Subject: Six-axis collaborative robot arm for our catalogue

Hello,

We sell workholding and automation from a catalogue to small machine shops. They keep asking for an arm that loads lathes and stacks parts beside people, without a fence. Please design a six-axis collaborative robot arm. We already have the cabinet and pendant.

It should carry 12 kg at a working radius of 1,300 mm and return to a point within ±0.05 mm. We need 150°/s at the base, shoulder and elbow, and 250°/s at the wrist. The elbow should bend 150° either way and every other joint turn 300° either way. The gears should last 8,000 hours. Two people must be able to lift the arm onto a bench, so 40 kg is the limit.

Coolant will reach it everywhere: IP67. It must stop when it touches someone, within ISO/TS 15066. If the power fails it must hold its load, and we must still be able to free a trapped person.

Our benches have four M10 threads and two 8 mm dowels on a 190 mm circle. Grippers fit ISO 9409-1-50-4-M6 and plug into M8 sockets with 8 and 4 poles; the largest takes 24 V at 2 A. The cabinet supplies 48 V DC, 500 W on average with short peaks of 2,000 W, plus CAN and two separate stop channels, all through one 8-pole M23 connector.

We expect to build 1,000 a year and want to stay under 7,000 euros each for parts and labour, without the cabinet. We are a machining and assembly firm. Tooling may cost 250,000 euros in all, and assembly is bench work with hand tools. A customer's fitter should be able to exchange a failed drive on site.

Regards,
Product manager, automation

# The design

**What 12 kg at 1,300 mm asks of the axes**

1. **Load cases.** With the arm level, the payload alone puts 12 × 9.81 × 1.30 = 153 N m on the shoulder. I estimate 127 N m for the arm's own weight, so the shoulder needs 280 N m. The elbow carries 12 × 9.81 × 0.687 = 81 N m of payload, and about 130 N m with its own share. Wrist 1 needs about 21 N m. Weight near the tool is therefore the main enemy.

2. **Link lengths.** Upper arm 613, forearm 572 and a wrist step of 115 mm add up to 1,300 mm. The upper arm stands 195 mm beside the base axis and the forearm steps back 132 mm. When folded, the two tubes pass with 132 − 57.5 − 39 = 35.5 mm between them. That can trap a hand, which needs 100 mm, so near the fold the controller limits the elbow's speed and whatever torque it adds to that which carries the load, so far that the clamping force stays within the 140 N that ISO/TS 15066 allows on a hand; this is to be measured.

**Six sealed drives in three sizes**

3. **Self-contained joint modules.** Each holds gear, motor, brake, encoders and drive board, so it can be built and run in on a bench and exchanged whole. One common size would save tooling. But the large module's bought units weigh 5.3 kg against 1.0 kg for the small one. Three large wrists would add 13 × 9.81 × 1.185 = 151 N m at the shoulder, making 431 N m. Three sizes it is: barrels of 151, 116 and 86 mm, used 2 + 1 + 3 times.

4. **Strain wave gears.** A planetary gear with one arcminute of backlash would let the tool move 0.38 mm at full radius, far outside ±0.05 mm. A strain wave unit avoids this, and its crossed roller bearing carries the link as well. With the flexspline held, the output ratio is one more than the catalogue ratio. At 75 % efficiency:

| Axes | Motor through gear | Gear's average limit | Lasting | Needed | Peak |
|---|---|---|---|---|---|
| 1, 2 | 3.2 × 121 × 0.75 = 290 | 281 | 281 | 280 (axis 2) | 459 N m |
| 3 | 1.9 × 101 × 0.75 = 144 | 140 | 140 | 130 | 204 N m |
| 4–6 | 0.6 × 101 × 0.75 = 45 | 51 | 45 | 21 | 70 N m |

   The crossed roller bearings' tilting ratings are to be confirmed with the gear maker.

5. **Two encoders, no torque sensor.** A 17-bit ring commutates the motor. A 20-bit ring reads the output; one step is 2π × 1,300 / 2²⁰ = 0.008 mm at full radius. Contact is judged from motor current, which saves six torque sensors and serves the price.

6. **Brakes that hold without power.** Without gear friction the shoulder brake gives 3.5 × 121 = 424 N m at the joint, above the 280 N m load. Friction adds to that: at 75 % the brake slips only at 424 / 0.75 = 565 N m, above the gear's 459 N m peak. The gear maker must confirm that a sudden stop may load it so far, or the brake must be weaker. The elbow has 192 N m and the wrists 61 N m; with friction they slip at 256 and 81 N m, also above their gears' peaks, so the same must be confirmed there. Axes 1 to 3 have two release screws each, reached through the board once the cap is off.

7. **Wires through the middle.** An outside hose would catch on people and machines. Inside, a full turn becomes twist along the wire tube: 360° / 0.151 m = 2,380°/m in the large joints and 3,490°/m in the wrists. One thick conductor would bear less twist, so in these five joints each power pole is split into four thin wires. The allowed twists are 2,550 and 3,950°/m.

**Joining the modules without outside flanges**

8. **Twist-on couplings.** Screws outside a 151 mm barrel would need a flange of at least 151 + 2 × 8.5 = 168 mm. Instead, hexagon screws stand in one half, the slotted half passes over their heads, and a short twist takes the slots under them. A thin spanner tightens them through the gap, which a rubber band then closes. An M5 at 6 N m clamps with about 6 / (0.2 × 0.005) = 6,000 N. Sixteen on a 68 mm radius hold 16 × 6,000 × 0.15 × 0.068 = 979 N m by friction. A lock screw clocks the halves, and an O-ring on the spigot seals them.

9. **Two tube links.** Upper arm Ø115 × 2.5, forearm Ø78 × 2. The payload bends them by 0.47 and 0.37 mm at the tool. The smaller tube in the upper arm would give 1.9 mm there. At the skimmed ends the stress is 459,000 / 21,570 = 21 MPa and 204,000 / 7,607 = 27 MPa, so stiffness decides. Stock tube bonded to separate end pieces needs no casting die for its long, straight part.

10. **Heat, base and tool.** On axes 1 to 3 an aluminium bar leads the transistors' heat into the cap. Whether the sealed motors can give their lasting torque without overheating is still to be worked out. The base takes the M10 and dowel pattern outside its neck and carries the M23 socket and the main fuse. The tool head holds a board that makes the gripper's supply, so no gripper wires run through the wrist.

**Making 1,000 arms with modest tooling**

- Housings: A356, gravity die cast, T6, machined. From solid, a large one would start as an 11.5 kg block. The die asks for 1.2° draft and 1.5 mm machining stock.
- Caps: A380, pressure die cast, 2 mm walls, drawn along the joint axis without slides.
- Forearm bend: A356, gravity die cast round a sand core, because the passage turns a corner.
- Base, base cover, rear plates, tube fittings, tool head: 6061, turned, then drilled or milled. Output flanges: 7075, black anodised.
- Rotor shafts: 42CrMo4, turned from tube, hardened and ground for the bearings and seals.
- Wire tubes 6061, bearing sleeves 303 stainless, trim rings acetal: turned.
- Arm tubes: drawn 6061, faced and skimmed. Heat bridges: 6063 flat bar, sawn.
- Bands: compression-moulded NBR. Gaskets: cut on steel-rule dies. Boards: FR4, placed and reflowed.
- Bought: gears, frameless motors, brakes, bearings, seals, encoders, sockets, fuse holder and fasteners.

**Assembly and service**

1. Shrink the stator into the warm housing. Fit the shaft with rotor and bearings, then the rear plate.
2. Fit gear, output seal and output flange; then brake, bearing sleeve, wire tube, encoder rings and board. Run the module in.
3. Bond the tube links in a jig that clocks their couplings, then paint them.
4. Build from the base upward. At each coupling draw the wires through, twist, lock, tighten and seat the band.
5. Connect and tie the wires, then close the caps.

A cap gives access to its drive board. The fuse is changed from outside. The base board comes out downward with its cover, so the arm must be unbolted for that.

**Check against the brief**

- 12 kg at 1,300 mm: to be tested. With the load's centre at that radius I estimate 280 of 281 N m, which leaves no real margin. With the wrist turned outward and the load's centre further out, I estimate up to 294 N m at the shoulder and 144 N m at the elbow, which only the peak ratings cover. Such poses cannot be held for long, so the controller closes the brakes when the arm pauses there for more than a second, and refuses a programme whose mean torque would pass 281 N m at the shoulder or 140 N m at the elbow.
- Speed: met, 178, 237 and 296°/s. At 150°/s the shoulder motor's 1,000 W gives 1,000 × 0.75 / 2.62 = 286 N m. At 178°/s it gives only 241 N m, and the elbow's 600 W give only 109 N m at 237°/s, so full load at full reach must move slower, as must the elbow near the fold. The 500 W average supply also limits how often such lifts repeat.
- Range: met, ±360° and ±167° at the elbow. There are no hard stops; the controller must keep the wrist off the shoulder.
- ±0.05 mm: to be tested.
- 8,000 hours: to be tested. I estimate 10,000 at 2,000 rpm if a cycle's mean torque stays below 178, 87 and 31 N m. At the 281 N m that the controller still accepts, a shoulder gear would last only 10,000 × (178 / 281)³ = 2,500 hours at that speed, so the controller also warns of any programme that would wear a gear out before 8,000. Wire life under twist needs its own test.
- 40 kg: met, 36 kg.
- IP67: to be tested. The caps' EPDM foam gaskets swell in oily coolant and must be changed to nitrile foam.
- Stopping on contact, ISO/TS 15066: to be tested; current sensing is coarser than torque sensors. At 150°/s the load moves at 2.62 × 1.30 = 3.4 m/s, but the 280 N allowed for a brief blow to the chest permits the 12 kg alone only about 0.6 m/s. Beside people the controller must therefore cap the speed, at a value worked out for each task.
- Holding without power: met at the rated load, by the brakes above. The tool supply is lost too, so the gripper must keep its grip by itself. We approve only grippers that lock without current for the arm. Do all of yours?
- Freeing a person without power: missed at the wrists. Axes 1 to 3 can be released, but only after propping the arm and removing a cap. Wrist 2 must be forced against at least 61 N m, 560 N or more at the flange. A battery must lift any one brake while a release button is held, with the arm propped but the caps on; its size and place in your cabinet are to be worked out, and whether a hand can then turn the wrists against the friction of gear and seals is to be tested.
- Bench, gripper flange, M8 and M23 interfaces: met, with four 11 mm and two 8 mm holes on 190 mm, four M6 on 50 mm, and sockets of 8 and 4 poles (M8) and 8 poles (M23). 24 V at 2 A: to be tested warm; the full current is for the 4-pole socket, as the 8-pole one cuts out at 1.4 A. Does your largest gripper have the 4-pole plug?
- Cabinet supply: 48 V, CAN and the two stop channels are met; average and peak power depend on the cycle and are to be tested. Does your cabinet have a braking resistor that cuts in at 51 V, and can it test each stop channel with 1 ms pulses? The arm relies on both.
- Exchange on site: to be tested. It needs our thin spanner inserts.
- 7,000 euros and 250,000 euros of tooling: not costed. Repeated modules, stock tube and the absence of torque sensors serve them. Both totals must be worked out from quotes before any die is ordered.
- Bench assembly with hand tools: met only in part. The housings must be warmed, the bearings need a press and the links a bonding jig. The hours are not costed. Can your benches take an oven, a hand press and this jig?

The battery release and the nitrile gaskets are not in the model that follows. Both must be settled, and the clamping force near the fold measured, before the arm is released.

design.py (build123d, millimetres) builds the pieces and their assembly, and ends with product, the parts list, where each made piece names the folder of its shop programs. Its other words: bodies: what moves as one, the first standing still; joins: how the copies of a body hold; joints: a tree, each at 0 in the pose drawn; couples: gears, screws, belts and cables; order: each copy with the way it comes from, and how far; show: about six seconds of the product at work; stands: false if it is held, hung or bolted down; mounted: what a wall, door or bench holds; carries: the load of its use; yearly: how many are made in a year; spec: the ratings, loads, sizes and flows of such a product; drives: what moves each axis; tools: tool points with their payload; harnesses: wires and cables with their ends, holds and runs, cut to length. Part 1 of 3:

FILE: design.py
"""Six-axis collaborative arm: 1300 mm radius, 12 kg payload, 36 kg, IP67.

Six sealed joint modules in three sizes, two tube links, a base and a tool head.
A module's own frame has z on its axis, toward the cap, and x along its side port.
A coupling's frame lies on its face, with z toward the screw heads and x toward a screw.
"""
import math
from functools import cache

from build123d import *


# ---------------------------------------------------------------- links and pose
SHOULDER_HEIGHT, UPPER_ARM, FOREARM, TOOL_DISTANCE = 157, 613, 572, 108.3
UPPER_ARM_ANGLE, FOREARM_ANGLE, TOOL_DIP, TOOL_TURN = 45, 150, 42, 20
TURN_RANGE, ELBOW_RANGE = 360, 167

# ---------------------------------------------------------------- standard sizes
PITCH = {2: 0.4, 3: 0.5, 4: 0.7, 5: 0.8, 6: 1.0}
CLEARANCE = {3: 3.4, 4: 4.5, 5: 5.5}
CAP_HEAD = {3: (5.5, 2.5), 4: (7, 3), 5: (8.5, 4)}  # ISO 4762: head and key
HEX_HEAD = {4: (7, 2.8), 5: (8, 3.5)}  # ISO 4017: across flats and height
CAPTIVE_WASHER = {4: (8, 0.8), 5: (10, 1)}  # ISO 10673, hardened: outside and thickness
CIRCLIP = {19: (18, 1.2, 2.5, 3.9, 2), 24: (22.9, 1.2, 3, 4.4, 2), 34: (32.3, 1.5, 3.8, 5.4, 2.5)}  # DIN 471: groove, thickness, back, lug and eye
SUNK_HEAD = 2.24  # ISO 10642: head, in diameters
DRILL_POINT = 140
EDGE_BREAK = 0.3  # on the cut edges that a hand meets
LEAD_IN, SLIP, TWIST_PLAY, RETAIN_GAP, GLUE_GAP = 0.5, 0.04, 0.1, 0.06, 0.2  # the fits are on the diameter

# ---------------------------------------------------------------- sizes that all modules share
RIM_SLANT, TOP_SLANT, BLEND = 15, 3, 5
STOCK, DRAFT = 1.5, 1.2  # machining stock and draft of the gravity die castings
PORT_RIB, SLEEVE_WALL, HUB_WALL, STATOR_LEDGE, POCKET_CORNER, POCKET_FOOT = 3, 3, 4.5, 1, 2.2, 1.5
CAP_WALL, CAP_DRAFT, BEAD_OUT, BEAD_HIGH, LIP_DROP, LIP_GAP = 2, 1.5, 1.7, 7, 2, 0.3
GASKET, GASKET_GAP = 3, 2  # closed-cell EPDM foam, free and squeezed
SEALING_WASHER = (3.05, 6.35, 1.2)  # bonded seal under each cap screw
BAND_THICK, BAND_LEDGE, BAND_STRETCH, BAND_RISE, RUN_GAP, TRIM_GAP, TRIM_LEDGE = 1.8, 0.8, 0.8, 0.4, 0.3, 0.6, 1
SPIGOT, PILOT_DEPTH = 9, 10
CORD, GROOVE_DEEP, GROOVE_FROM, GROOVE_TO = 1.5, 1.15, 1.2, 3.2  # O-ring on each spigot
SEAL_SUNK, INPUT_SEAL, HUB_WEB, BEARING_WIDE, RING_THICK, BALL = 2, 4, 2, 7, 1.9, 3.5
FLANGE_LIP, PLATE_SPIGOT, PLATE_RIM, PLATE_BOSS, WASHER_GAP, BRAKE_PILOT = 2.5, 1.5, 6, 8, 1, 1
SHAFT_FLAT, JOURNAL_OVER, SEAL_OVER, NOSE_GAP, TUBE_SEAT_LONG = 0.8, 0.01, 0.3, 1, 6
CLOSE_FIT, TUBE_BEARING_WIDE, TUBE_RING, TUBE_BALL, BRAKE_SPLINES, PULLER_M = 0.02, 4, 0.9, 1.6, 12, 3
OLDHAM_FLOAT, OLDHAM_WALL, OLDHAM_COLLAR, OLDHAM_RING, OLDHAM_RIM, OLDHAM_KEY = 0.2, 1.5, 1, 3, 7, (4, 1.2)
OLDHAM_END_PLAY = 0.2  # between the cam and its hub's collar
RELEASE_M, RELEASE_ANGLE, RELEASE_FREE, RELEASE_HOLE, SUPPORT_SEAT = 3, 150, 0.6, 4, (7, 0.5)
RING_SCREW_M, RING_HUB, RING_COLLAR, READ_GAP, READ_HEAD = 2, 2.5, 3.3, 0.5, (6, 8, 3.5)
BRIDGE_BAR, THERMAL_PAD, PAD_GAP, TRANSISTOR_HIGH, NEST_WALL, NEST_PLAY = (8, 40), 2.5, 1.8, 1, 1.5, 0.3
BUSH_LONG, BUSH_COLLAR, BUSH_WALL = 6, 2, 0.9
POST_FLATS, POST_STUD, BOARD_THICK, BOARD_HOLE, POST_NOTCH = 5.5, 5, 1.6, 3.2, 4.2
BOARD_POST_ANGLE, BRAKE_SCREW_ANGLE, BRAKE_LEAD_ANGLE, READ_ANGLE = 45, 60, 225, 340
FERRULE, OUTLET_ASIDE, TIE_MOUNT, TIE_SLOT, TIE_PIN, TIE_PITCH, TIE_HOLE = 5, 2.5, (5, 8), (3, 1.4), (0.8, 2.6), 4, 1
BUS_PLUG, BUS_HIGH, PLUG_TAIL, BUS_SADDLE, BUS_TURN = 6, 3, 7, 2, {"J3": 0, "J4": 55}
STATOR_SLOTS, ROTOR_POLES = 12, 14
LOCK_M, LOCK_BACK, LOCK_DOG, DOG_LONG = 6, 6.5, 4, 3  # ISO 4028 set screw, its dog point ground to h8
BASE_LOCK, BEND_LOCK, HEAD_LOCK = Rot(0, 0, 135), Rot(0, 0, 180), Rot(0, 0, 180)  # these three lock screws are turned to the back
LOCK_SLOT = SPIGOT - LOCK_BACK + LOCK_DOG / 2 + 0.3
SEAM_BACK, SEAM_WIDE, SEAM_DEEP = 4.5, 0.8, 0.5


class Module:
    """The sizes of one size of joint module, and the levels along its axis that follow from them."""

    def __init__(self, **sizes):
        self.__dict__.update(sizes)
        self.r = self.d / 2
        self.port_r = self.r - 0.5
        self.plate_r = self.port_r - BAND_THICK
        self.neck_r = self.pilot / 2 - 1  # so deep that the wrench swings past the next flat
        self.twist = 360 / self.bolts * 0.4  # turn that takes the slots under the screw heads
        self.lock_angle = -180 / self.bolts
        self.rim_top = self.rim + self.r * math.tan(math.radians(RIM_SLANT))
        self.gear_face = -self.mouth + self.seal_wide
        self.seal_floor = self.gear_face + SEAL_SUNK
        self.flange_ring_level = self.gear_face + self.flange_groove[1] / 2
        self.race_face = self.gear_face + self.spline_wide
        self.hat_face = self.race_face + self.race_wide
        self.gear_seat = self.hat_face + self.hat_thick
        self.gear_thread = self.gear_screw - self.race_wide - self.hat_thick + 2 * PITCH[self.gear_m]
        self.hub_from, self.cam_back = self.gear_face + self.hub_sunk, self.race_face + OLDHAM_WALL
        self.hub_to = self.cam_back + OLDHAM_RING + OLDHAM_WALL
        self.web = self.gear_face - self.web_thick
        self.nose, self.hub_start = self.gear_face - INPUT_SEAL, self.gear_face + 0.6
        self.tube_shoulder = self.nose - NOSE_GAP
        self.tube_foot = self.tube_shoulder - TUBE_SEAT_LONG
        self.motor_floor = self.gear_seat + self.bulkhead
        self.front_bearing = self.motor_floor - BEARING_WIDE
        self.input_seal = self.front_bearing - INPUT_SEAL - 0.5
        self.hub_end = self.input_seal - HUB_WEB
        self.pocket_floor = self.gear_seat + self.screw_ring
        self.stack_from = self.motor_floor + 1.5 + self.coil_end
        self.coil_floor = self.motor_floor + self.coil_end / 8
        self.stack_to = self.stack_from + self.stack
        self.deck = self.stack_to + self.coil_end + 3
        self.rear_bearing = self.deck - PLATE_SPIGOT
        self.rear_r = self.cap_circle / 2 + 3
        self.lead_r = self.stator_d / 2 - self.yoke - 1
        self.post_foot = self.deck + PLATE_RIM
        self.brake_foot = self.deck + PLATE_BOSS
        self.brake_top = self.brake_foot + self.brake_high
        self.brake_circle = self.brake_d - 2 * self.small_m - 1
        self.brake_seat = self.brake_foot + self.brake_screw - 1.5 * self.small_m - 0.5
        self.board = self.post_foot + self.board_post
        self.brake_back = self.brake_top - 0.5
        self.support_foot = self.brake_back - SUPPORT_SEAT[1]
        self.code_face = self.board - READ_HEAD[2] - READ_GAP
        self.sleeve_foot = self.brake_foot + self.brake_high / 2
        self.shaft_end, self.sleeve_top = self.brake_top - 0.5, self.brake_top + TUBE_BEARING_WIDE
        self.tube_end = self.code_face + RING_COLLAR
        self.cap_seat = self.post_foot + self.cap_post + CAP_WALL
        self.tube_seat, self.tube_bore = self.tube_d - 1, self.tube_d - 3
        self.hub_bore, self.rotor_seat = self.journal - 1, self.journal + 3
        self.nose_d, self.sleeve_seat, self.ring_seat = self.journal - 3, self.tube_bearing_d - 1, self.hub_bore + 3
        self.output_track = self.tube_d / 2 + 5.5
        self.tie_from = self.terminal_front + FERRULE + self.tie_behind
        self.motor_track = self.output_track + 8


# A joint's lasting torque ("rated") is the lesser of what its motor gives through the gear at 75 % and the gear's limit for average torque (281, 140, 51 N m).
LARGE = Module(  # axes 1 and 2
    name="Shoulder", d=151, port=98, mouth=82, face=97, rim=61, top=100, band=11,
    cap_r=72.5, cap_edge=6, cap_screws=6, cap_circle=132, notch=5.5, seam=True,
    wall=3.5, bulkhead=6, screw_ring=15, ribs=8, rib_wide=9, rib_circle=127, port_hub=26,
    wire_way=18, wire_notch=20, outlet_r=33, terminal_front=5.3, terminal_high=5.1, saddle=2.8, tie_behind=2,
    bolts=16, bolt_m=5, bolt_long=16, bolt_circle=136, plate=4.5, pilot=124, lock_long=16, web_thick=8,
    gear=32, ratio=120, gear_d=142, spline_d=110, cup_d=82, spline_wide=14, race_wide=24, hat_thick=3.5, hub_sunk=5,
    gear_m=5, gear_screws=12, gear_screw=35, gear_circle=132, out_screws=16, out_screw=30, out_circle=100,
    seal_in=130, seal_out=145, seal_wide=7, journal=35, bearing=6807, bearing_d=47, input_seal_d=42, nose_seal_d=42, shaft_bore=28,
    flange_ring=(87, CORD), flange_groove=(2, GROOVE_DEEP), washer_free=3, preload=30,
    tube_d=26, tube_bearing=6705, tube_bearing_d=32, heat_bridge=True, stage_back=27, stage_pitch=13.5,
    stator_d=110, stator_bore=66, stack=32, coil_end=8, yoke=4.5, watts=1000, motor_nm=3.2, shrink=0.1, lead_angle=135,
    brake_d=92, brake_high=20, brake_screw=20, release_screw=14, brake_nm=3.5, small_m=4, rear_screw=12,
    board_d=130, board_circle=114, board_post=35, cap_post=60, rated=281, peak=459, speed=178, motor_amps=22, bus_amps=8, brake_ohms=300,
    grams=dict(outer=1080, inner=730, spline=420, flex=250, wave=395, wave_hub=30, oldham=15, stator=1250, rotor=380, brake=620, disc=40, hub=30, bearing=30, seal=30, ring=40))
MEDIUM = Module(  # axis 3
    name="Elbow", d=116, port=72, mouth=65, face=77, rim=48, top=84, band=10,
    cap_r=55.5, cap_edge=6, cap_screws=4, cap_circle=100, notch=5, seam=True,
    wall=3.3, bulkhead=6, screw_ring=12.5, ribs=6, rib_wide=9, rib_circle=97, port_hub=16,
    wire_way=14, wire_notch=16, outlet_r=29, terminal_front=5.3, terminal_high=5.1, saddle=2.8, tie_behind=4,
    bolts=12, bolt_m=5, bolt_long=14, bolt_circle=101, plate=3.5, pilot=90, lock_long=16, web_thick=8,
    gear=25, ratio=100, gear_d=110, spline_d=85, cup_d=63, spline_wide=10, race_wide=20.5, hat_thick=3.5, hub_sunk=3.8,
    gear_m=4, gear_screws=12, gear_screw=30, gear_circle=102, out_screws=16, out_screw=25, out_circle=77,
    seal_in=100, seal_out=112, seal_wide=5, journal=25, bearing=6805, bearing_d=37, input_seal_d=33, nose_seal_d=30, shaft_bore=19,
    flange_ring=(67, CORD), flange_groove=(2, GROOVE_DEEP), washer_free=2, preload=34,
    tube_d=18, tube_bearing=6703, tube_bearing_d=23, heat_bridge=True, stage_back=27, stage_pitch=13.5,
    stator_d=82, stator_bore=48, stack=25, coil_end=6, yoke=3.5, watts=600, motor_nm=1.9, shrink=0.09, lead_angle=120,
    brake_d=68, brake_high=17, brake_screw=16, release_screw=10, brake_nm=1.9, small_m=4, rear_screw=12,
    board_d=100, board_circle=84, board_post=30, cap_post=45, rated=140, peak=204, speed=237, motor_amps=15, bus_amps=4, brake_ohms=380,
    grams=dict(outer=510, inner=330, spline=170, flex=130, wave=140, wave_hub=19, oldham=11, stator=560, rotor=170, brake=290, disc=16, hub=19, bearing=22, seal=16, ring=26))
SMALL = Module(  # axes 4, 5 and 6
    name="Wrist", d=86, port=54, mouth=51, face=61, rim=37, top=67, band=8.5,
    cap_r=41, cap_edge=4, cap_screws=3, cap_circle=71, notch=4.2, seam=False,
    wall=3.2, bulkhead=5, screw_ring=10.5, ribs=6, rib_wide=7, rib_circle=70, port_hub=11,
    wire_way=12, wire_notch=22, outlet_r=23.5, terminal_front=4.5, terminal_high=3.5, saddle=2, tie_behind=2,
    bolts=10, bolt_m=4, bolt_long=12, bolt_circle=73, plate=3, pilot=64, lock_long=12, web_thick=5,
    gear=17, ratio=100, gear_d=80, spline_d=60, cup_d=44, spline_wide=6.5, race_wide=17, hat_thick=3, hub_sunk=3.5,
    gear_m=3, gear_screws=12, gear_screw=25, gear_circle=74, out_screws=16, out_screw=16, out_circle=54,
    seal_in=70, seal_out=82, seal_wide=5, journal=20, bearing=6804, bearing_d=32, input_seal_d=28, nose_seal_d=25, shaft_bore=14,
    flange_ring=(47, 0.8), flange_groove=(1.1, 0.6), washer_free=1.7, preload=39,
    tube_d=13, tube_bearing=6701, tube_bearing_d=18, heat_bridge=False, stage_back=18, stage_pitch=9.6,
    stator_d=58, stator_bore=33, stack=18, coil_end=4, yoke=2.5, watts=250, motor_nm=0.6, shrink=0.08, lead_angle=120,
    brake_d=48, brake_high=12, brake_screw=12, release_screw=0, brake_nm=0.6, small_m=3, rear_screw=12,
    board_d=75, board_circle=60, board_post=25, cap_post=35, rated=45, peak=70, speed=296, motor_amps=6, bus_amps=2.5, brake_ohms=380,
    grams=dict(outer=250, inner=140, spline=60, flex=65, wave=35, wave_hub=13, oldham=9, stator=210, rotor=48, brake=105, disc=4, hub=10, bearing=18, seal=11, ring=17))

# ---------------------------------------------------------------- base
BASE_D, BASE_PLATE, BASE_FILLET, BASE_TOP = 218, 18, 4, SHOULDER_HEIGHT - LARGE.face
FLOOR_CIRCLE, FLOOR_BOLT_HOLE, FLOOR_COUNTERBORE, FLOOR_DOWEL = 190, 11, 18, 8
BASE_FLOOR, BASE_LEDGE, BASE_BORE, FLOOR_SEAT = 10, 16, 121, 14
COVER_D, COVER_SUNK, COVER_SEAT, COVER_CIRCLE, COVER_SCREWS, COVER_M, COVER_SCREW, COVER_THREAD = 146, 0.5, 5, 134, 6, 4, 10, 7
BASE_BOARD, BASE_BOARD_CIRCLE, LOW_POST, EARTH_R, EARTH_ANGLE, EARTH_LUG = 88, 76, 6, 52, 165, 0.8
SOCKET_HEIGHT, SOCKET_FLAT, SOCKET_BORE = 35.5, 73, 17
SOCKET_FLANGE, SOCKET_HOLES, SOCKET_THICK, SOCKET_BACK = 26, 20, 3, 12  # M23 flange socket
SOCKET_GASKET, SOCKET_GAP = 1, 0.8
BASE_SOCKETS = {"J1": (0, 18), "J2": (0, -28), "J3": (-14, 22), "J4": (-13, -26)}  # on the base board
FUSE_ANGLE, FUSE_FLAT, FUSE_SPOT, FUSE_GLAND, FUSE_GLAND_DEEP = 34, 73.5, 23, 20, 1.2
FUSE_M, FUSE_PITCH, FUSE_THREAD, FUSE_BODY, FUSE_BACK, FUSE_FLATS, FUSE_OUT = 16, 1.5, 12, 13, 36, 19, 11  # panel holder for a 6.3 x 32 fuse

# ---------------------------------------------------------------- tube links
UPPER_TUBE, FORE_TUBE = 115, 78
UPPER_WALL, FORE_WALL, LAP, LAP_WALL, LAP_SKIM = 2.5, 2, 25, 2.5, 0.3
SHOULDER_COLLAR, SHOULDER_FLARE, SHOULDER_FITTING = 15, 16, 32
ELBOW_FITTING = MEDIUM.band
WRIST_COLLAR, WRIST_FLARE, WRIST_FITTING = 11, 17, 22
BEND_START, BEND_THROAT, BEND_WALL, BEND_RING = 4, 12, 4, 16
BEND_ROWS = [(0, 115, 115), (15, 116, 113), (30, 111, 106), (45, 100, 95), (60, 88, 85), (75, 80, 79), (90, 78, 78)]  # angle, depth, width
BEND_OUT, BEND_OFFSET = MEDIUM.port_r + BEND_THROAT, BEND_START + BEND_THROAT + FORE_TUBE / 2
BEND_SHOULDER = BEND_OUT + 4.5
UPPER_TUBE_LONG = UPPER_ARM - LARGE.port - SHOULDER_FITTING - MEDIUM.port - ELBOW_FITTING
FORE_TUBE_LONG = FOREARM - BEND_SHOULDER - SMALL.port - WRIST_FITTING
UPPER_LAP = UPPER_TUBE - 2 * (UPPER_WALL - LAP_SKIM) - GLUE_GAP
FORE_LAP = FORE_TUBE - 2 * (FORE_WALL - LAP_SKIM) - GLUE_GAP

# ---------------------------------------------------------------- tool head, with the flange of ISO 9409-1-50-4-M6
HEAD_LONG, HEAD_BODY, HEAD_STEP = TOOL_DISTANCE - SMALL.face, 32, 76
ISO_SPIGOT, ISO_SPIGOT_LONG, ISO_RECESS, ISO_RECESS_DEEP, ISO_CIRCLE, ISO_M, ISO_DEEP = 63, 7, 31.5, 18, 50, 6, 8
HEAD_POCKET, HEAD_POCKET_DEEP, TOOL_BOARD, TOOL_BOARD_CIRCLE, TOOL_SPACER = 60, 27, 57, 46, 3
TOOL_PAD, TOOL_PADS = (10, 7, 3.5), [(-8.5, 19.5), (-8.5, 8.5)]  # thermal pads under the tool's converter, clear of the board's tall parts
HEAD_PORT_LEVEL, HEAD_PORT_FLAT, HEAD_PORT_M, HEAD_PORT_PITCH, HEAD_SPOT = 19, 41.5, 8, 0.5, 12
PORT_ANGLES = IO_ANGLE, RS485_ANGLE, BUTTON_ANGLE = 0, 45, -72
PORT_CORD, PORT_GLAND, PORT_GLAND_DEEP, PORT_COLLAR, PORT_FLATS, HEAD_PORT_BACK = 1, 10.5, 0.8, 11.7, 10, 8
TOOL_SOCKETS = {"J1": (-22, -5.5, 0), "J3": (-22, 4, 0), "J5": (14, -7, 90), "J6": (11, 14, 135), "J7": (5, -15, 18)}  # on the tool board: x, y, turn
TOOL_IO, TOOL_RS485 = ["GND", "+24V_IO", "IO0", "IO1", "IO2", "AI0", "IO3", "AI1"], ["GND", "+24V_TOOL", "RS485_A", "RS485_B"]


# ================================================================ features that pieces share
def tan(angle):
    return math.tan(math.radians(angle))


def polar(r, angle, z=0):
    return Vector(r * math.cos(math.radians(angle)), r * math.sin(math.radians(angle)), z)


def slanted(z, angle):
    """The plane through (0, 0, z) that rises toward +x."""
    return Plane((0, 0, z)).rotated((0, -angle, 0))


def half_section(corners):
    """The sketch of a round piece. A corner is (r, z), (r, z, "C", chamfer) or (r, z, "R", radius)."""
    with BuildSketch(mode=Mode.PRIVATE) as sketch:
        with BuildLine():
            Polyline(*[c[:2] for c in corners], close=True)
        make_face()
        for r, z, kind, size in (c for c in corners if len(c) == 4):
            (chamfer if kind == "C" else fillet)(sketch.vertices().sort_by_distance((r, z, 0))[0], size)
    return sketch.sketch


def revolved(corners, mode=Mode.ADD, on=Plane.XY):
    revolve(on.location * (Plane.XZ * half_section(corners)), Axis(on.origin, on.z_dir), mode=mode)


def ring(bore, outside, z0, z1, mode=Mode.ADD, edge=0, on=Plane.XY):
    broken = ("C", edge) if edge else ()
    revolved([(r, z, *broken) for r, z in ((bore / 2, z0), (outside / 2, z0), (outside / 2, z1), (bore / 2, z1))], mode, on=on)


def break_edge(r, face):
    """Chamfers the rim, of radius r, of a round end face."""
    revolved([(r - EDGE_BREAK - 1, 1), (r + 1, 1), (r + 1, -EDGE_BREAK - 1)], Mode.SUBTRACT, face)


def tapered(r, z, to, angle, mode=Mode.ADD):
    """A cone of radius r at z that narrows by angle on its way to the level to."""
    revolved([(0, z), (r, z), (r - abs(to - z) * tan(angle), to), (0, to)], mode)


def drilled_depth(m, thread):
    return thread + 2.5 * PITCH[m]


def blind_holes(places, d, deep, core, core_deep):
    """Holes down from each place: d wide to deep, then as drilled, to the drill's point."""
    with BuildPart(mode=Mode.PRIVATE) as hole:
        revolved([(0, 0), (d / 2, 0), (d / 2, -deep), (core / 2, -deep), (core / 2, -core_deep), (0, -core_deep - core / 2 / tan(DRILL_POINT / 2))])
    add([place * hole.part for place in places], mode=Mode.SUBTRACT)


def tapped_holes(places, m, thread):
    blind_holes(places, m, thread, m - PITCH[m], drilled_depth(m, thread))


def holes(places, d, deep):
    with Locations(*places):
        Cylinder(d / 2, deep, align=(Align.CENTER, Align.CENTER, Align.MAX), mode=Mode.SUBTRACT)


def circle_of(d, count, z=0, start=0, on=Plane.XY):
    """Places on a pitch circle, each with its x outward."""
    return [on.location * Rot(0, 0, start + 360 / count * k) * Pos(d / 2, 0, z) for k in range(count)]


def bolt_thread(j):
    return j.bolt_long - j.plate - CAPTIVE_WASHER[j.bolt_m][1] + 2 * PITCH[j.bolt_m]


def rear_thread(j):
    return j.rear_screw - PLATE_RIM + 2 * PITCH[j.small_m]


def port_face(j):
    """The coupling on a housing's side port."""
    return Plane(Plane((j.port, 0, 0), (0, 0, 1), (1, 0, 0)).location * Rot(0, 0, -j.lock_angle))


def lock_place(j, r, face=Pos()):
    """On the axis of a coupling's lock screw, at the radius r, with z outward."""
    return face * Rot(0, 0, j.lock_angle) * Pos(r, 0, -LOCK_BACK) * Rot(0, 90, 0)


def lock_hole(j, face):
    holes([lock_place(j, j.port_r + BLEND, face)], LOCK_M, j.port_r + BLEND - j.pilot / 2 + 1)


def output_places(j, z):
    """The output screws leave the lock screw's slot midway between two of them."""
    return circle_of(j.out_circle, j.out_screws, z, j.lock_angle + 180 / j.out_screws)


def cap_places(j, z):
    return circle_of(j.cap_circle, j.cap_screws, z, 180 / j.cap_screws)


def rib_places(j, z):
    return circle_of(j.rib_circle, j.ribs, z, 180 / j.ribs)


def board_places(j, z):
    return circle_of(j.board_circle, 3, z, BOARD_POST_ANGLE)


def brake_places(j, z):
    return circle_of(j.brake_circle, 3, z, BRAKE_SCREW_ANGLE)


def release_places(j, z):
    return circle_of(j.brake_circle, 2, z, RELEASE_ANGLE)


def support_places(j):
    """Under the power stage an insulating post stands on the brake. It takes the thermal pad's push, so the board stays flat over the encoder rings."""
    return [Pos(*power_stage(j), j.support_foot)]


def pilot_corners(j, z=0):
    """The mouth of a coupling's tapped half, from the face inward."""
    return [(j.pilot / 2, z, "C", LEAD_IN), (j.pilot / 2, z - PILOT_DEPTH)]


def spigot_corners(j, z=0, long=SPIGOT):
    """The outside of a coupling's slotted half: spigot, O-ring groove and plate, up to the neck."""
    r, root = (j.pilot - TWIST_PLAY) / 2, j.pilot / 2 - GROOVE_DEEP
    return [(r, z - long, "C", LEAD_IN), (r, z - GROOVE_TO), (root, z - GROOVE_TO), (root, z - GROOVE_FROM), (r, z - GROOVE_FROM), (r, z),
            (j.plate_r, z), (j.plate_r, z + j.plate), (j.neck_r, z + j.plate)]


def head_pass(j):
    """The width of the notches that pass over the hexagon heads and their washers."""
    return CAPTIVE_WASHER[j.bolt_m][0] + 0.8


def lock_slot_end(j, through):
    """The radius at which the round end of the lock screw's slot has its centre; in a fitting the slot runs through the spigot's wall."""
    return j.pilot / 2 - DOG_LONG - LOCK_DOG * through


def bayonet_slots(j, z=0, through=True):
    """Notches for the screw heads, each with a slot along the pitch circle, and in the spigot the slot by which the lock screw clocks the coupling."""
    r = j.bolt_circle / 2
    with BuildSketch(Plane.XY.offset(z), mode=Mode.PRIVATE) as slots:
        for k in range(j.bolts):
            angle = 360 / j.bolts * k
            SlotArc(Edge.make_three_point_arc(polar(r, angle), polar(r, angle + j.twist / 2), polar(r, angle + j.twist)), CLEARANCE[j.bolt_m])
        with PolarLocations(r + 4, j.bolts, j.twist):
            SlotCenterToCenter(8, head_pass(j))
    extrude(slots.sketch, j.plate, dir=(0, 0, 1), mode=Mode.SUBTRACT)
    with BuildSketch(Plane.XY.offset(z - SPIGOT), mode=Mode.PRIVATE) as lock:
        with PolarLocations(lock_slot_end(j, through) + 4, 1, j.lock_angle):
            SlotCenterToCenter(8, LOCK_DOG + SLIP)
    extrude(lock.sketch, LOCK_SLOT, dir=(0, 0, 1), mode=Mode.SUBTRACT)


def d_bore(j, z0, z1):
    """A hub's bore with the flat that clocks it on the rotor shaft; retaining compound fills the play."""
    with BuildSketch(Plane.XY.offset(z0), mode=Mode.PRIVATE) as bore:
        Circle(j.hub_bore / 2)
        with Locations((j.hub_bore - SHAFT_FLAT + SLIP, 0)):
            Rectangle(j.hub_bore, j.hub_bore, mode=Mode.SUBTRACT)
    extrude(bore.sketch, z1 - z0, mode=Mode.SUBTRACT)


# ================================================================ joint modules: made pieces
@cache
def housing_skin(j):
    """The outside of a housing as cast: barrel, blended side port and slanted rim."""
    with BuildPart() as skin:
        with Locations((0, 0, -j.mouth - STOCK)):
            Cylinder(j.r, j.mouth + j.top, rotation=(0, 0, 180), align=(Align.CENTER, Align.CENTER, Align.MIN))
        with BuildSketch(Plane((0, 0, 0), (0, 0, -1), (1, 0, 0))):
            Circle(j.port_r)
        extrude(amount=j.port + STOCK)
        fillet([e for e in skin.edges() if e.geom_type not in (GeomType.LINE, GeomType.CIRCLE)], BLEND)
        split(bisect_by=slanted(j.rim, RIM_SLANT).offset(STOCK), keep=Keep.BOTTOM)
    return skin.part


@cache
def motor_room(j):
    """What the die's slide leaves free on the cap side: the room over the deck, the bores of stator and front bearing, and pockets between the ribs"""
    top, deck = j.rim_top + 2 * STOCK, j.deck + STOCK
    inner, sleeve, lean = j.r - j.wall - (top - deck) * tan(DRAFT) - 0.2, j.stator_d / 2 + SLEEVE_WALL, (deck - j.pocket_floor) * tan(DRAFT)
    with BuildPart() as pockets:
        revolved([(inner, deck), (inner - lean, j.pocket_floor), (sleeve + lean, j.pocket_floor), (sleeve, deck)], on=Plane.XY.rotated((0, 0, 180 / j.ribs)))
        with BuildSketch(Plane.XY.offset(j.pocket_floor)):
            with PolarLocations((j.stator_d / 2 + inner) / 2 + 1, j.ribs, 180 / j.ribs):
                Rectangle(inner - j.stator_d / 2 + 2, j.rib_wide + 2 * lean)
        extrude(amount=deck - j.pocket_floor + 1, taper=DRAFT, mode=Mode.SUBTRACT)
        fillet([e for e in pockets.edges() if j.pocket_floor + 1 < e.center().Z < deck - 1], POCKET_CORNER)
        fillet(pockets.edges().group_by(Axis.Z)[0], POCKET_FOOT)
    with BuildPart() as room:
        tapered(j.r - j.wall, top, deck, DRAFT)
        add(pockets.part)
        bore = j.stator_d / 2 - STOCK
        revolved([(0, deck), (bore + (deck - j.motor_floor) * tan(DRAFT) - 0.5, deck), (bore - 0.5, j.motor_floor, "R", 2), (0, j.motor_floor)])
        seat, foot = j.bearing_d / 2 - STOCK, j.front_bearing + STOCK
        revolved([(0, j.motor_floor), (seat, j.motor_floor), (seat - (j.motor_floor - foot) * tan(2 * DRAFT), foot, "R", 1.5), (0, foot)])
        tapered(j.input_seal_d / 2 - 3, j.motor_floor, j.hub_end, 2 * DRAFT)
    return room.part


@cache
def port_room(j):
    """What the die's slide leaves free in the side port: pockets between radial ribs, and the wires' way into the barrel"""
    face, outer = port_face(j), j.pilot / 2 - STOCK
    floor = face.offset(-PILOT_DEPTH - 0.5)
    with BuildPart() as room:
        with BuildSketch(floor) as pockets:
            Circle(outer - 0.5)
            Circle(j.port_hub + PORT_RIB, mode=Mode.SUBTRACT)
            with Locations(*circle_of(outer, j.bolts, 0, 180 / j.bolts)[:-1]):
                Rectangle(outer, PORT_RIB, mode=Mode.SUBTRACT)
            Circle(j.port_hub)
        extrude(amount=-(floor.origin.X - math.sqrt(j.r ** 2 - outer ** 2) + 1), taper=DRAFT)
        Cylinder(j.r, 2 * j.top, rotation=(0, 0, 180), mode=Mode.SUBTRACT)
        with BuildSketch(Plane.YZ.offset(floor.origin.X)):
            with Locations((0, (outer - j.wire_way / 2) / 2 - 1)):
                SlotOverall(outer + j.wire_way / 2 - 3, j.wire_way, rotation=90)
        extrude(amount=-(floor.origin.X - j.stator_d / 2 - SLEEVE_WALL - 1.5), taper=DRAFT)
        revolved([(0, STOCK + 1), (outer + 0.3, STOCK + 1), (outer, -PILOT_DEPTH - 0.5), (0, -PILOT_DEPTH - 0.5)], on=face)
    return room.part


@cache
def gear_room(j):
    """What the die's slide leaves free on the output side, round the hub of the front bearing"""
    r, seat, hub = j.gear_d / 2 - 1, j.gear_circle / 2 - j.gear_m, j.bearing_d / 2 + HUB_WALL
    mouth, ledge, floor = -j.mouth - STOCK - 1, j.gear_seat - STOCK, j.gear_seat + 0.8
    with BuildPart() as room:
        revolved([(0, mouth), (r, mouth), (r - (ledge - mouth) * tan(DRAFT), ledge, "R", 1.5), (seat, ledge), (seat - 2, floor, "R", 2),
                  (hub + 0.5, floor, "R", 2), (hub - 0.5, j.hub_end, "R", 1.5), (0, j.hub_end)])
    return room.part


def gear_bore(j):
    """The turned seats of the output seal and the gear unit."""
    return [(j.seal_out / 2 + LEAD_IN, -j.mouth), (j.seal_out / 2, -j.mouth + LEAD_IN), (j.seal_out / 2, j.seal_floor),
            (j.gear_d / 2 + 0.3, j.seal_floor), (j.gear_d / 2, j.seal_floor + LEAD_IN), (j.gear_d / 2, j.gear_seat), (j.gear_circle / 2 - j.gear_m - 2, j.gear_seat)]


def motor_bore(j):
    """The turned deck, the stator's seat, the room for its coil ends, and the seats of the front bearing and the input seal."""
    stator, bearing, seal = j.stator_d / 2, (j.bearing_d + CLOSE_FIT) / 2, j.input_seal_d / 2
    return [(j.rear_r + 0.4, j.deck + 2 * STOCK), (j.rear_r + 0.4, j.deck), (stator + LEAD_IN, j.deck), (stator, j.deck - LEAD_IN), (stator, j.stack_from),
            (stator - STATOR_LEDGE, j.stack_from), (stator - STATOR_LEDGE, j.coil_floor), (bearing + LEAD_IN, j.coil_floor),
            (bearing + LEAD_IN, j.motor_floor), (bearing, j.motor_floor - LEAD_IN), (bearing, j.front_bearing),
            (seal + 0.3, j.front_bearing), (seal, j.front_bearing - LEAD_IN), (seal, j.input_seal), (seal - 2, j.input_seal), (seal - 2, j.hub_end - 1)]


def make_housing(j):
    with BuildPart() as housing:
        add(housing_skin(j))
        for room in (motor_room(j), gear_room(j), port_room(j)):
            add(room, mode=Mode.SUBTRACT)
        split(bisect_by=Plane.XY.offset(-j.mouth), keep=Keep.TOP)
        split(bisect_by=slanted(j.rim, RIM_SLANT), keep=Keep.BOTTOM)
        split(bisect_by=port_face(j), keep=Keep.BOTTOM)
        gear, motor = gear_bore(j), motor_bore(j)
        revolved([*gear, (gear[-1][0], -j.mouth)], Mode.SUBTRACT)
        revolved([(0, motor[0][1]), *motor, (0, motor[-1][1])], Mode.SUBTRACT)
        revolved([(0, 1), (j.port_r, 1), (j.port_r, 0), *pilot_corners(j), (0, -PILOT_DEPTH)], Mode.SUBTRACT, port_face(j))
        break_edge(j.port_r, port_face(j))
        break_edge(j.r, Plane((0, 0, -j.mouth), (-1, 0, 0), (0, 0, -1)))
        tapped_holes(circle_of(j.bolt_circle, j.bolts, on=port_face(j)), j.bolt_m, bolt_thread(j))
        tapped_holes([p * Rot(180, 0, 0) for p in circle_of(j.gear_circle, j.gear_screws, j.gear_seat)], j.gear_m, j.gear_thread)
        tapped_holes(rib_places(j, j.deck), j.small_m, rear_thread(j))
        lock_hole(j, port_face(j).location)
        if j.seam:
            ring(2 * (j.port_r - SEAM_DEEP), j.d + 2, -SEAM_BACK - SEAM_WIDE, -SEAM_BACK, Mode.SUBTRACT, on=port_face(j))
    return housing.part


def cap_notches(j, grow, z):
    """The screws' notches as solids that rise from z, open to the side."""
    with BuildPart(mode=Mode.PRIVATE) as notches:
        with BuildSketch(Plane.XY.offset(j.top + 10)):
            with PolarLocations(j.cap_circle / 2 + 6, j.cap_screws, 180 / j.cap_screws):
                SlotCenterToCenter(12, 2 * (j.notch + grow + 0.7))
        extrude(amount=z - j.top - 10, taper=3.5)
        fillet(notches.faces().sort_by(Axis.Z)[0].edges(), 0.8 + grow / 2)
    return notches.part


@cache
def cap_skin(j):
    low = j.rim - j.r
    with BuildPart() as bead:
        tapered(j.r + BEAD_OUT + j.r * tan(0.8), low, j.top, 0.8)
        split(bisect_by=slanted(j.rim + BEAD_HIGH, RIM_SLANT), keep=Keep.BOTTOM)
        fillet(bead.faces().sort_by(Axis.Z)[-1].edges(), 2.4)
    with BuildPart() as skin:
        tapered(j.cap_r + (j.top - low) * tan(CAP_DRAFT), low, j.top + 10, CAP_DRAFT)
        split(bisect_by=slanted(j.top, TOP_SLANT), keep=Keep.BOTTOM)
        fillet(skin.faces().sort_by(Axis.Z)[-1].edges(), j.cap_edge)
        add(bead.part)
        split(bisect_by=slanted(j.rim - LIP_DROP, RIM_SLANT), keep=Keep.TOP)
        add(cap_notches(j, 0, j.cap_seat), mode=Mode.SUBTRACT)
    return skin.part


def roof_level(j):
    """The height of the cap's inside over the power stage."""
    return j.top - CAP_WALL + power_stage(j)[0] * tan(TOP_SLANT)


def bridge_nest(j):
    """A low rib in the cap's roof, round the heat bridge"""
    tip = Plane((*power_stage(j), roof_level(j) - NEST_WALL))
    with BuildPart(mode=Mode.PRIVATE) as nest:
        with BuildSketch(tip):
            RectangleRounded(*(size + 2 * (NEST_PLAY + NEST_WALL) for size in BRIDGE_BAR), NEST_WALL)
        extrude(amount=NEST_WALL + 1, taper=-5)
        with BuildSketch(tip):
            Rectangle(*(size + 2 * NEST_PLAY for size in BRIDGE_BAR))
        extrude(amount=NEST_WALL + 1, taper=5, mode=Mode.SUBTRACT)
    return nest.part


@cache
def cap_room(j):
    """The inside of a cap, with the rebate for gasket and rim, and the screw holes"""
    low = j.rim - j.r
    with BuildPart() as rebate:
        tapered(j.r + LIP_GAP, j.rim_top + GASKET, low, -0.6)
        split(bisect_by=slanted(j.rim, RIM_SLANT).offset(GASKET_GAP), keep=Keep.BOTTOM)
    with BuildPart() as room:
        tapered(j.cap_r - CAP_WALL + (j.top - low) * tan(CAP_DRAFT), low, j.top + 10, CAP_DRAFT)
        split(bisect_by=slanted(j.top - CAP_WALL, TOP_SLANT), keep=Keep.BOTTOM)
        fillet(room.faces().sort_by(Axis.Z)[-1].edges(), j.cap_edge - CAP_WALL)
        add(cap_notches(j, CAP_WALL, j.cap_seat - CAP_WALL), mode=Mode.SUBTRACT)
        add(rebate.part)
        if j.heat_bridge:
            add(bridge_nest(j), mode=Mode.SUBTRACT)
        for place in cap_places(j, j.cap_seat):
            revolved([(0, 0), (CLEARANCE[3] / 2, 0), (CLEARANCE[3] / 2 + 0.15, -CAP_WALL - 0.1), (0, -CAP_WALL - 0.1)], on=Plane(place))
    return room.part


def make_cap(j):
    with BuildPart() as cap:
        add(cap_skin(j))
        add(cap_room(j), mode=Mode.SUBTRACT)
    return cap.part


def bridge_foot(j):
    return j.board + BOARD_THICK + TRANSISTOR_HIGH + PAD_GAP


def make_heat_bridge(j):
    """Flat bar that leads the heat of the six transistors from their pad into the cap"""
    with BuildPart() as bridge:
        Box(*BRIDGE_BAR, j.top - j.board, align=(Align.CENTER, Align.CENTER, Align.MIN))
        split(bisect_by=slanted(roof_level(j) - bridge_foot(j), TOP_SLANT), keep=Keep.BOTTOM)
    return bridge.part


def make_thermal_pad():
    with BuildPart() as pad:
        Box(*BRIDGE_BAR, THERMAL_PAD, align=(Align.CENTER, Align.CENTER, Align.MAX))
    return pad.part


def make_cap_gasket(j):
    stretch = 1 / math.cos(math.radians(RIM_SLANT))
    with BuildPart() as gasket:
        with BuildSketch():
            Ellipse(j.r * stretch, j.r)
            Ellipse((j.r - j.wall) * stretch, j.r - j.wall, mode=Mode.SUBTRACT)
        extrude(amount=GASKET)
    return gasket.part


def counterbore(j):
    return CAP_HEAD[j.gear_m][0] + 0.5


def output_flange_section(j):
    recess, lip = j.out_circle / 2 - counterbore(j) / 2 - 2, j.gear_face + FLANGE_LIP
    seal, relief = j.nose_seal_d / 2, j.nose_d / 2 + 1.5
    return [(j.tube_seat / 2, j.tube_foot), (recess, j.tube_foot, "R", 2), (recess, -j.face - SPIGOT, "C", LEAD_IN), *spigot_corners(j, -j.face),
            (j.neck_r, -j.mouth - 2), (j.seal_in / 2, -j.mouth - 2), (j.seal_in / 2, lip, "C", 1), ((j.spline_d + SLIP) / 2, lip, "C", LEAD_IN),
            ((j.spline_d + SLIP) / 2, j.gear_face), (seal, j.gear_face, "C", LEAD_IN), (seal, j.nose), (relief, j.nose), (relief, j.tube_shoulder),
            (j.tube_seat / 2, j.tube_shoulder, "C", 0.3)]


def make_output_flange(j):
    with BuildPart() as flange:
        revolved(output_flange_section(j))
        bayonet_slots(j, -j.face, through=False)
        holes(output_places(j, j.gear_face), CLEARANCE[j.gear_m], j.web_thick)
        holes(output_places(j, j.web), counterbore(j), j.face)
    return flange.part


def clip_groove(j):
    """Root radius and the two walls of the circlip's groove (DIN 471)."""
    root, thick = CIRCLIP[j.hub_bore][:2]
    return root / 2, j.hub_from - thick - 0.1, j.hub_from


def rotor_shaft_section(j, grinding_stock=0):
    bore, seat, end = j.shaft_bore / 2, (j.rotor_seat - RETAIN_GAP) / 2, (j.sleeve_seat - CLOSE_FIT) / 2 + grinding_stock
    hub, journal = (j.hub_bore - CLOSE_FIT) / 2 + grinding_stock, (j.journal + JOURNAL_OVER) / 2 + grinding_stock
    start, nose = j.hub_start, j.nose_d / 2 + grinding_stock
    root, clip_from, clip_to = clip_groove(j)
    return [(bore, j.nose, "C", 0.3), (nose, j.nose, "C", LEAD_IN + grinding_stock), (nose, start),
            (hub, start, "C", 0.3), (hub, clip_from), (root, clip_from), (root, clip_to), (hub, clip_to), (hub, j.hub_to),
            (journal, j.hub_to, "C", 0.3), (journal, j.motor_floor), (seat, j.motor_floor), (seat, j.stack_from - 2), (seat + 1.2, j.stack_from - 2),
            (seat + 1.2, j.stack_from), (seat, j.stack_from), (seat, j.rear_bearing, "C", 0.3), (journal, j.rear_bearing), (journal, j.brake_foot, "C", 0.3),
            (hub, j.brake_foot), (hub, j.sleeve_foot, "C", 0.3), (end, j.sleeve_foot), (end, j.shaft_end, "C", 0.3), (bore, j.shaft_end, "C", 0.3)]


def shaft_flats(j):
    """From and to of the flats under the wave generator and the brake's hub."""
    return [(j.gear_face, j.hub_to), (j.brake_foot, j.sleeve_foot)]


def make_rotor_shaft(j):
    with BuildPart() as shaft:
        revolved(rotor_shaft_section(j))
        for z0, z1 in shaft_flats(j):
            with Locations((j.hub_bore / 2 - SHAFT_FLAT, 0, z0)):
                Box(2, j.hub_bore, z1 - z0, align=(Align.MIN, Align.CENTER, Align.MIN), mode=Mode.SUBTRACT)
    return shaft.part


def bearing_sleeve_section(j):
    bore, bearing, seat = j.sleeve_seat / 2, (j.tube_bearing_d + CLOSE_FIT) / 2, (j.ring_seat - SLIP) / 2
    outside = j.ring_seat / 2 + 0.5
    return [(bore, j.sleeve_foot, "C", 0.3), (outside, j.sleeve_foot, "C", 0.3), (outside, j.brake_top), (seat, j.brake_top), (seat, j.sleeve_top, "C", 0.3),
            (bearing, j.sleeve_top, "C", 0.3), (bearing, j.brake_top), (bore, j.brake_top)]


def make_bearing_sleeve(j):
    """On the rotor shaft's end, it holds the wire tube's bearing and carries the motor's encoder ring. The brake passes over it"""
    with BuildPart() as sleeve:
        revolved(bearing_sleeve_section(j))
    return sleeve.part


def rear_plate_section(j):
    seat, spigot, boss, pilot = (j.bearing_d + CLOSE_FIT) / 2, (j.stator_d - CLOSE_FIT) / 2, j.brake_d / 2, (j.bearing_d - SLIP) / 2
    floor, bore = j.rear_bearing + BEARING_WIDE + WASHER_GAP, j.bearing_d / 2 - 3
    return [(seat, j.rear_bearing, "C", LEAD_IN), (spigot, j.rear_bearing, "C", 0.3), (spigot, j.deck), (j.rear_r, j.deck, "C", LEAD_IN),
            (j.rear_r, j.post_foot), (boss, j.post_foot), (boss, j.brake_foot), (pilot, j.brake_foot),
            (pilot, j.brake_foot + BRAKE_PILOT, "C", 0.3), (bore, j.brake_foot + BRAKE_PILOT), (bore, floor), (seat, floor)]


def plate_notches(j):
    """Angle, inner end's centre and width of the notches for the bus wires and the motor leads, each midway between two screws."""
    return [(0, j.stator_d / 2 + 1 + j.wire_way / 2, j.wire_way), (j.lead_angle, j.lead_r + j.wire_way / 2 - 4.5, j.wire_way)]


def make_rear_plate(j):
    with BuildPart() as plate:
        revolved(rear_plate_section(j))
        holes(rib_places(j, j.post_foot), CLEARANCE[j.small_m], PLATE_RIM)
        holes(cap_places(j, j.post_foot) + board_places(j, j.post_foot), 3, PLATE_RIM + PLATE_SPIGOT)
        holes(brake_places(j, j.brake_foot), j.small_m, PLATE_BOSS + PLATE_SPIGOT)
        with BuildSketch(Plane.XY.offset(j.rear_bearing)):
            for angle, r, wide in plate_notches(j):
                with PolarLocations(r + 15, 1, angle):
                    SlotCenterToCenter(30, wide)
        extrude(amount=PLATE_BOSS + PLATE_SPIGOT, mode=Mode.SUBTRACT)
    return plate.part


def wire_tube_section(j):
    bore, seat, r = j.tube_bore / 2, (j.tube_seat - SLIP) / 2, j.tube_d / 2
    journal = (j.tube_seat - CLOSE_FIT) / 2
    return [(bore, j.tube_foot, "C", 0.3), (seat, j.tube_foot, "C", 0.3), (seat, j.tube_shoulder), (r, j.tube_shoulder), (r, j.shaft_end), (journal, j.shaft_end),
            (journal, j.tube_end, "C", 0.3), (bore, j.tube_end, "C", 0.3)]


def make_wire_tube(j):
    with BuildPart() as tube:
        revolved(wire_tube_section(j))
    return tube.part


def trim_ring_section(j):
    back, ledge, nose = -j.mouth - RUN_GAP, -j.face + j.band, -j.mouth + SEAL_SUNK - RUN_GAP
    bore, spigot = j.seal_in / 2 + 0.1, j.seal_out / 2 - TRIM_GAP
    return [(bore, ledge - TRIM_LEDGE), (j.plate_r, ledge - TRIM_LEDGE), (j.plate_r, ledge), (j.port_r, ledge), (j.port_r, back), (spigot, back),
            (spigot, nose, "C", 0.3), (bore, nose, "C", 0.3)]


def make_trim_ring(j):
    """Turns with the band and the output flange, and guards the lip seal."""
    with BuildPart() as trim:
        revolved(trim_ring_section(j))
    return trim.part

def make_band(j):
    """Stretched over a coupling's gap, it hides the screw heads. It is drawn as moulded, smaller than its seat."""
    with BuildPart() as band:
        revolved([(j.plate_r - BAND_STRETCH, 0), (j.port_r - BAND_RISE, 0, "R", 0.5), (j.port_r - BAND_RISE, j.band, "R", 0.5), (j.plate_r - BAND_STRETCH, j.band)])
    return band.part


def board_notch(j):
    """Where the notch for the wires from the side port ends."""
    return min(j.board_d / 2 - 8, j.stator_d / 2 + 1)


def board_sockets(j):
    """Where the drive board's connectors stand: power and bus toward the port and toward the wire tube on top, motor and brake underneath."""
    port, rim = board_notch(j) - j.wire_way + 1, j.board_d / 2 - j.wire_way * 0.7
    inlet, bus = min(port - (j.wire_way - 12), board_notch(j) - j.tie_from - 3.5), polar(j.tube_d / 2 + 6 + BUS_PLUG + PLUG_TAIL, BUS_TURN["J4"] + 180)
    return {"J1": (inlet, 4), "J3": (inlet - 1.5, -j.wire_way / 2), "J2": (-j.outlet_r, -OUTLET_ASIDE), "J4": (bus.X, bus.Y),
            "J5": (11 + 0.7 * (j.wire_way - 12), rim - (j.wire_way - 12) / 2), "J6": (-3, -rim)}


def power_stage(j):
    """The middle of the row of six transistors."""
    x, y = board_sockets(j)["J5"]
    return x - j.stage_back, y - j.stage_pitch + 1.5 * (j is SMALL)


def tie_holes(places):
    """The plated holes for the pins of a board's tie mounts."""
    pins = [(place * pin).position for place in places for pin in circle_of(TIE_PITCH, 2)]
    holes([Pos(pin.X, pin.Y, BOARD_THICK) for pin in pins], TIE_HOLE, BOARD_THICK)


def make_drive_board(j):
    with BuildPart() as board:
        with BuildSketch():
            Circle(j.board_d / 2)
            Circle(j.tube_d / 2 + 1, mode=Mode.SUBTRACT)
            with Locations(*cap_places(j, 0)):
                Circle(POST_NOTCH, mode=Mode.SUBTRACT)
            with Locations(*board_places(j, 0)):
                Circle(BOARD_HOLE / 2, mode=Mode.SUBTRACT)
            with Locations((board_notch(j) + 10, 0)):
                RectangleRounded(20, j.wire_notch, 3, mode=Mode.SUBTRACT)
        extrude(amount=BOARD_THICK)
        tie_holes(tie_places(j) + bus_tie_places(j))
        if j.release_screw:
            holes(release_places(j, BOARD_THICK), RELEASE_HOLE, BOARD_THICK)
    return board.part


# ================================================================ joint modules: bought units
def race_corners(j, gap):
    """The parting of the crossed roller bearing's rings; the rollers are drawn with the inner one"""
    r, middle, roller = j.spline_d / 2 + gap, j.race_face + j.race_wide / 2, j.race_wide / 5
    return [(r, j.race_face), (r, middle - roller), (r + roller, middle), (r, middle + roller)]


def make_outer_race(j):
    with BuildPart() as race:
        revolved([*race_corners(j, 0.05), (j.spline_d / 2 + 0.05, j.hat_face), ((j.gear_d - SLIP) / 2, j.hat_face, "C", 0.3), ((j.gear_d - SLIP) / 2, j.race_face)])
        holes(circle_of(j.gear_circle, j.gear_screws, j.hat_face), CLEARANCE[j.gear_m], j.race_wide)
    return race.part


def make_inner_race(j):
    with BuildPart() as race:
        revolved([*race_corners(j, 0), (j.spline_d / 2, j.hat_face - 1), (j.cup_d / 2 + 1.5, j.hat_face - 1), (j.cup_d / 2 + 1.5, j.race_face)])
        holes([p * Rot(180, 0, 0) for p in output_places(j, j.race_face)], j.gear_m, j.race_wide / 2)
    return race.part


def make_circular_spline(j):
    """The O-ring in its face keeps the gear's grease from the output screws' holes; outside their circle, the crossed roller bearing's own seal does."""
    middle, (wide, deep) = sum(j.flange_ring), j.flange_groove
    with BuildPart() as spline:
        ring(j.cup_d + 1.2, j.spline_d, j.gear_face, j.race_face, edge=LEAD_IN)
        ring(middle - wide, middle + wide, j.gear_face, j.gear_face + deep, Mode.SUBTRACT)
        holes(output_places(j, j.race_face), CLEARANCE[j.gear_m], j.spline_wide)
    return spline.part


def make_flexspline(j):  # its teeth and those of the circular spline are drawn as plain bands
    cup, rim, clamp = j.cup_d / 2, (j.gear_d - SLIP) / 2, j.spline_d / 2 + 1
    with BuildPart() as hat:
        revolved([(cup - 0.5, j.gear_face + 0.6), (cup + 0.5, j.gear_face + 0.6), (cup + 0.5, j.race_face), (cup, j.race_face + 1), (cup, j.hat_face + 0.5, "R", 1),
                  (clamp, j.hat_face + 0.5), (clamp, j.hat_face), (rim, j.hat_face), (rim, j.gear_seat, "C", LEAD_IN), (clamp, j.gear_seat),
                  (clamp, j.hat_face + 1), (cup - 0.5, j.hat_face + 1, "R", 1.5)])
        holes(circle_of(j.gear_circle, j.gear_screws, j.gear_seat), CLEARANCE[j.gear_m], j.hat_thick)
    return hat.part


def puller_places(j):
    """Two threads by which the wave generator is drawn off its shaft."""
    return circle_of(j.hub_bore + 10.5, 2, j.cam_back, 45)


def cam_web(j):
    return j.cam_back - j.hub_from - OLDHAM_COLLAR


def oldham_keys(j, z, angle, bore, play=0):
    """Two opposite keys of the Oldham coupling, or with play their slots."""
    with BuildSketch(Plane.XY.offset(z), mode=Mode.PRIVATE) as keys:
        Circle(j.hub_bore / 2 + OLDHAM_RIM)
        Circle(bore / 2, mode=Mode.SUBTRACT)
        Rectangle(j.cup_d, OLDHAM_KEY[0] + play, angle, mode=Mode.INTERSECT)
    return keys.sketch


def make_wave_generator(j):
    """It floats on its hub and centres itself in the gear. The elliptical cam and its flexible bearing are drawn as one round piece"""
    r, boss, bore = j.cup_d / 2 - 0.55, j.hub_bore / 2 + OLDHAM_RIM, j.hub_bore / 2 + OLDHAM_WALL + OLDHAM_FLOAT
    start, web = j.hub_start, j.hub_from + OLDHAM_COLLAR
    with BuildPart() as cam:
        revolved([(bore, web), (boss, web), (boss, start), (r, start, "C", 0.3), (r, j.race_face, "C", 0.3), (boss, j.race_face), (boss, j.cam_back), (bore, j.cam_back)])
        for z in (start, j.race_face - 1):  # the flexible bearing's cage
            ring(1.68 * r, 1.88 * r, z, z + 1, Mode.SUBTRACT)
        extrude(oldham_keys(j, j.cam_back, 0, 2 * bore), OLDHAM_KEY[1], dir=Z)
        holes(puller_places(j), PULLER_M, cam_web(j))
    return cam.part


def make_oldham_ring(j):
    """It slides along the cam's keys one way and along the hub's the other."""
    with BuildPart() as slide:
        ring(j.hub_bore + 2 * (OLDHAM_WALL + OLDHAM_FLOAT), j.hub_bore + 2 * (OLDHAM_RIM - OLDHAM_FLOAT), j.cam_back, j.cam_back + OLDHAM_RING)
        for z, angle, way in ((j.cam_back, 0, Z), (j.cam_back + OLDHAM_RING, 90, -Z)):
            extrude(oldham_keys(j, z, angle, j.hub_bore, CLOSE_FIT), OLDHAM_KEY[1] + 0.1, dir=way, mode=Mode.SUBTRACT)
    return slide.part


def make_wave_generator_hub(j):  # the ring that keeps the cam on it is drawn as a collar
    sleeve, rim = j.hub_bore / 2 + OLDHAM_WALL, j.hub_bore / 2 + OLDHAM_RIM
    web, flange = j.hub_from + OLDHAM_COLLAR - OLDHAM_END_PLAY, j.cam_back + OLDHAM_RING
    with BuildPart() as hub:
        revolved([(0, j.hub_from), (sleeve + OLDHAM_WALL, j.hub_from), (sleeve + OLDHAM_WALL, web), (sleeve, web), (sleeve, flange), (rim, flange), (rim, j.hub_to), (0, j.hub_to)])
        extrude(oldham_keys(j, flange, 90, j.hub_bore + OLDHAM_WALL), OLDHAM_KEY[1], dir=-Z)
        d_bore(j, j.hub_from, j.hub_to)
    return hub.part


def make_circlip(j):
    groove, thick, back, lug, eye = CIRCLIP[j.hub_bore]
    eyes = [polar((groove + lug) / 2 - 0.1, angle) for angle in (-13, 13)]
    with BuildPart() as clip:
        with BuildSketch(Plane.XY.offset(j.hub_from)):
            with Locations((-back / 4, 0)):
                Circle(groove / 2 + back * 0.75)
            Polygon((0, 0), *[(2 * p.X, 2 * p.Y) for p in eyes], align=None, mode=Mode.SUBTRACT)
            with Locations(*eyes):
                Circle(lug / 2)
                Circle(eye / 2, mode=Mode.SUBTRACT)
            Circle(groove / 2, mode=Mode.SUBTRACT)
        extrude(amount=-thick)
    return clip.part


def make_stator(j):
    inner, middle = j.stator_bore / 2 + 1.5, (j.stack_from + j.stack_to) / 2
    wide = 2 * inner * tan(180 / STATOR_SLOTS) - 1
    with BuildPart() as stator:
        with BuildSketch(Plane.XY.offset(j.stack_from)):
            Circle((j.stator_d + j.shrink) / 2)
            Circle(j.stator_bore / 2, mode=Mode.SUBTRACT)
            with PolarLocations(j.stator_bore / 2, STATOR_SLOTS, j.lead_angle + 180 / STATOR_SLOTS):
                Rectangle(j.stator_d - j.stator_bore - 2 * j.yoke, 0.8, mode=Mode.SUBTRACT)
        extrude(amount=j.stack)
        chamfer(stator.edges().filter_by(GeomType.CIRCLE).sort_by(SortBy.LENGTH)[-2:], LEAD_IN)
        with BuildSketch(*[Plane(p * Plane.YZ.location) for p in circle_of(2 * inner, STATOR_SLOTS, middle, j.lead_angle)]):  # coils
            RectangleRounded(wide, j.stack + 2 * j.coil_end, j.coil_end / 2)
        extrude(amount=j.stator_d / 2 - j.yoke - inner)
    return stator.part


def make_rotor(j):
    r = j.stator_bore / 2 - 0.5
    with BuildPart() as rotor:
        with BuildSketch(Plane.XY.offset(j.stack_from)):
            Circle(r)
            Circle(j.rotor_seat / 2, mode=Mode.SUBTRACT)
            with PolarLocations(r, ROTOR_POLES):  # gaps between the surface magnets
                Rectangle(4, r / 12, mode=Mode.SUBTRACT)
        extrude(amount=j.stack)
    return rotor.part


def motor_bearing(j):
    return j.journal, j.bearing_d, BEARING_WIDE, RING_THICK, BALL


def tube_bearing(j):
    return j.tube_seat, j.tube_bearing_d, TUBE_BEARING_WIDE, TUBE_RING, TUBE_BALL


def make_bearing_inner(bore, outside, wide, thick, ball):
    with BuildPart() as inner:
        ring(bore, bore + 2 * thick, 0, wide, edge=round(thick / 6, 1))
        with Locations((0, 0, wide / 2)):  # raceway
            Torus((bore + outside) / 4, ball / 2 + 0.05, mode=Mode.SUBTRACT)
    return inner.part


def make_bearing_outer(bore, outside, wide, thick, ball):  # balls, cage and seals are drawn with the outer ring
    with BuildPart() as outer:
        ring(bore + 2 * thick + 0.1, outside, 0, wide, edge=round(thick / 6, 1))
        with Locations((0, 0, wide / 2)):  # the row of balls
            Torus((bore + outside) / 4, ball / 2)
    return outer.part


def make_wave_washer(j):
    """Drawn 0.2 higher than its gap, into the bearing that it preloads, and with one bow for its three waves"""
    r, strip = j.bearing_d / 2 - 0.4, 0.4
    with BuildPart() as washer:
        with BuildSketch(Plane.XZ):
            with BuildLine():
                below = ThreePointArc((-r - 0.1, -0.2), (0, WASHER_GAP - strip), (r + 0.1, -0.2))
                above = ThreePointArc((-r - 0.1, strip - 0.2), (0, WASHER_GAP), (r + 0.1, strip - 0.2))
                Line(below @ 0, above @ 0)
                Line(below @ 1, above @ 1)
            make_face()
        extrude(amount=r + 1, both=True)
        ring(2 * r - 5, 2 * r, -1, 2, Mode.INTERSECT)
    return washer.part


def make_lip_seal(bore, outside, wide):
    """The lip is drawn 0.2 into its shaft, and the open side looks along +z."""
    r, out = bore / 2, (outside + SEAL_OVER) / 2
    with BuildPart() as seal:
        revolved([(r + 0.4, 0), (out, 0, "C", 0.3), (out, wide, "C", 0.4), (out - 1.3, wide), (out - 1.3, 1.4), (r + 1.5, 1.4), (r + 1.3, wide - 1),
                  (r + 0.3, wide - 1), (r - 0.2, wide - 1.8)])
    return seal.part


def brake_disc_level(j):
    return j.brake_foot + 3.5
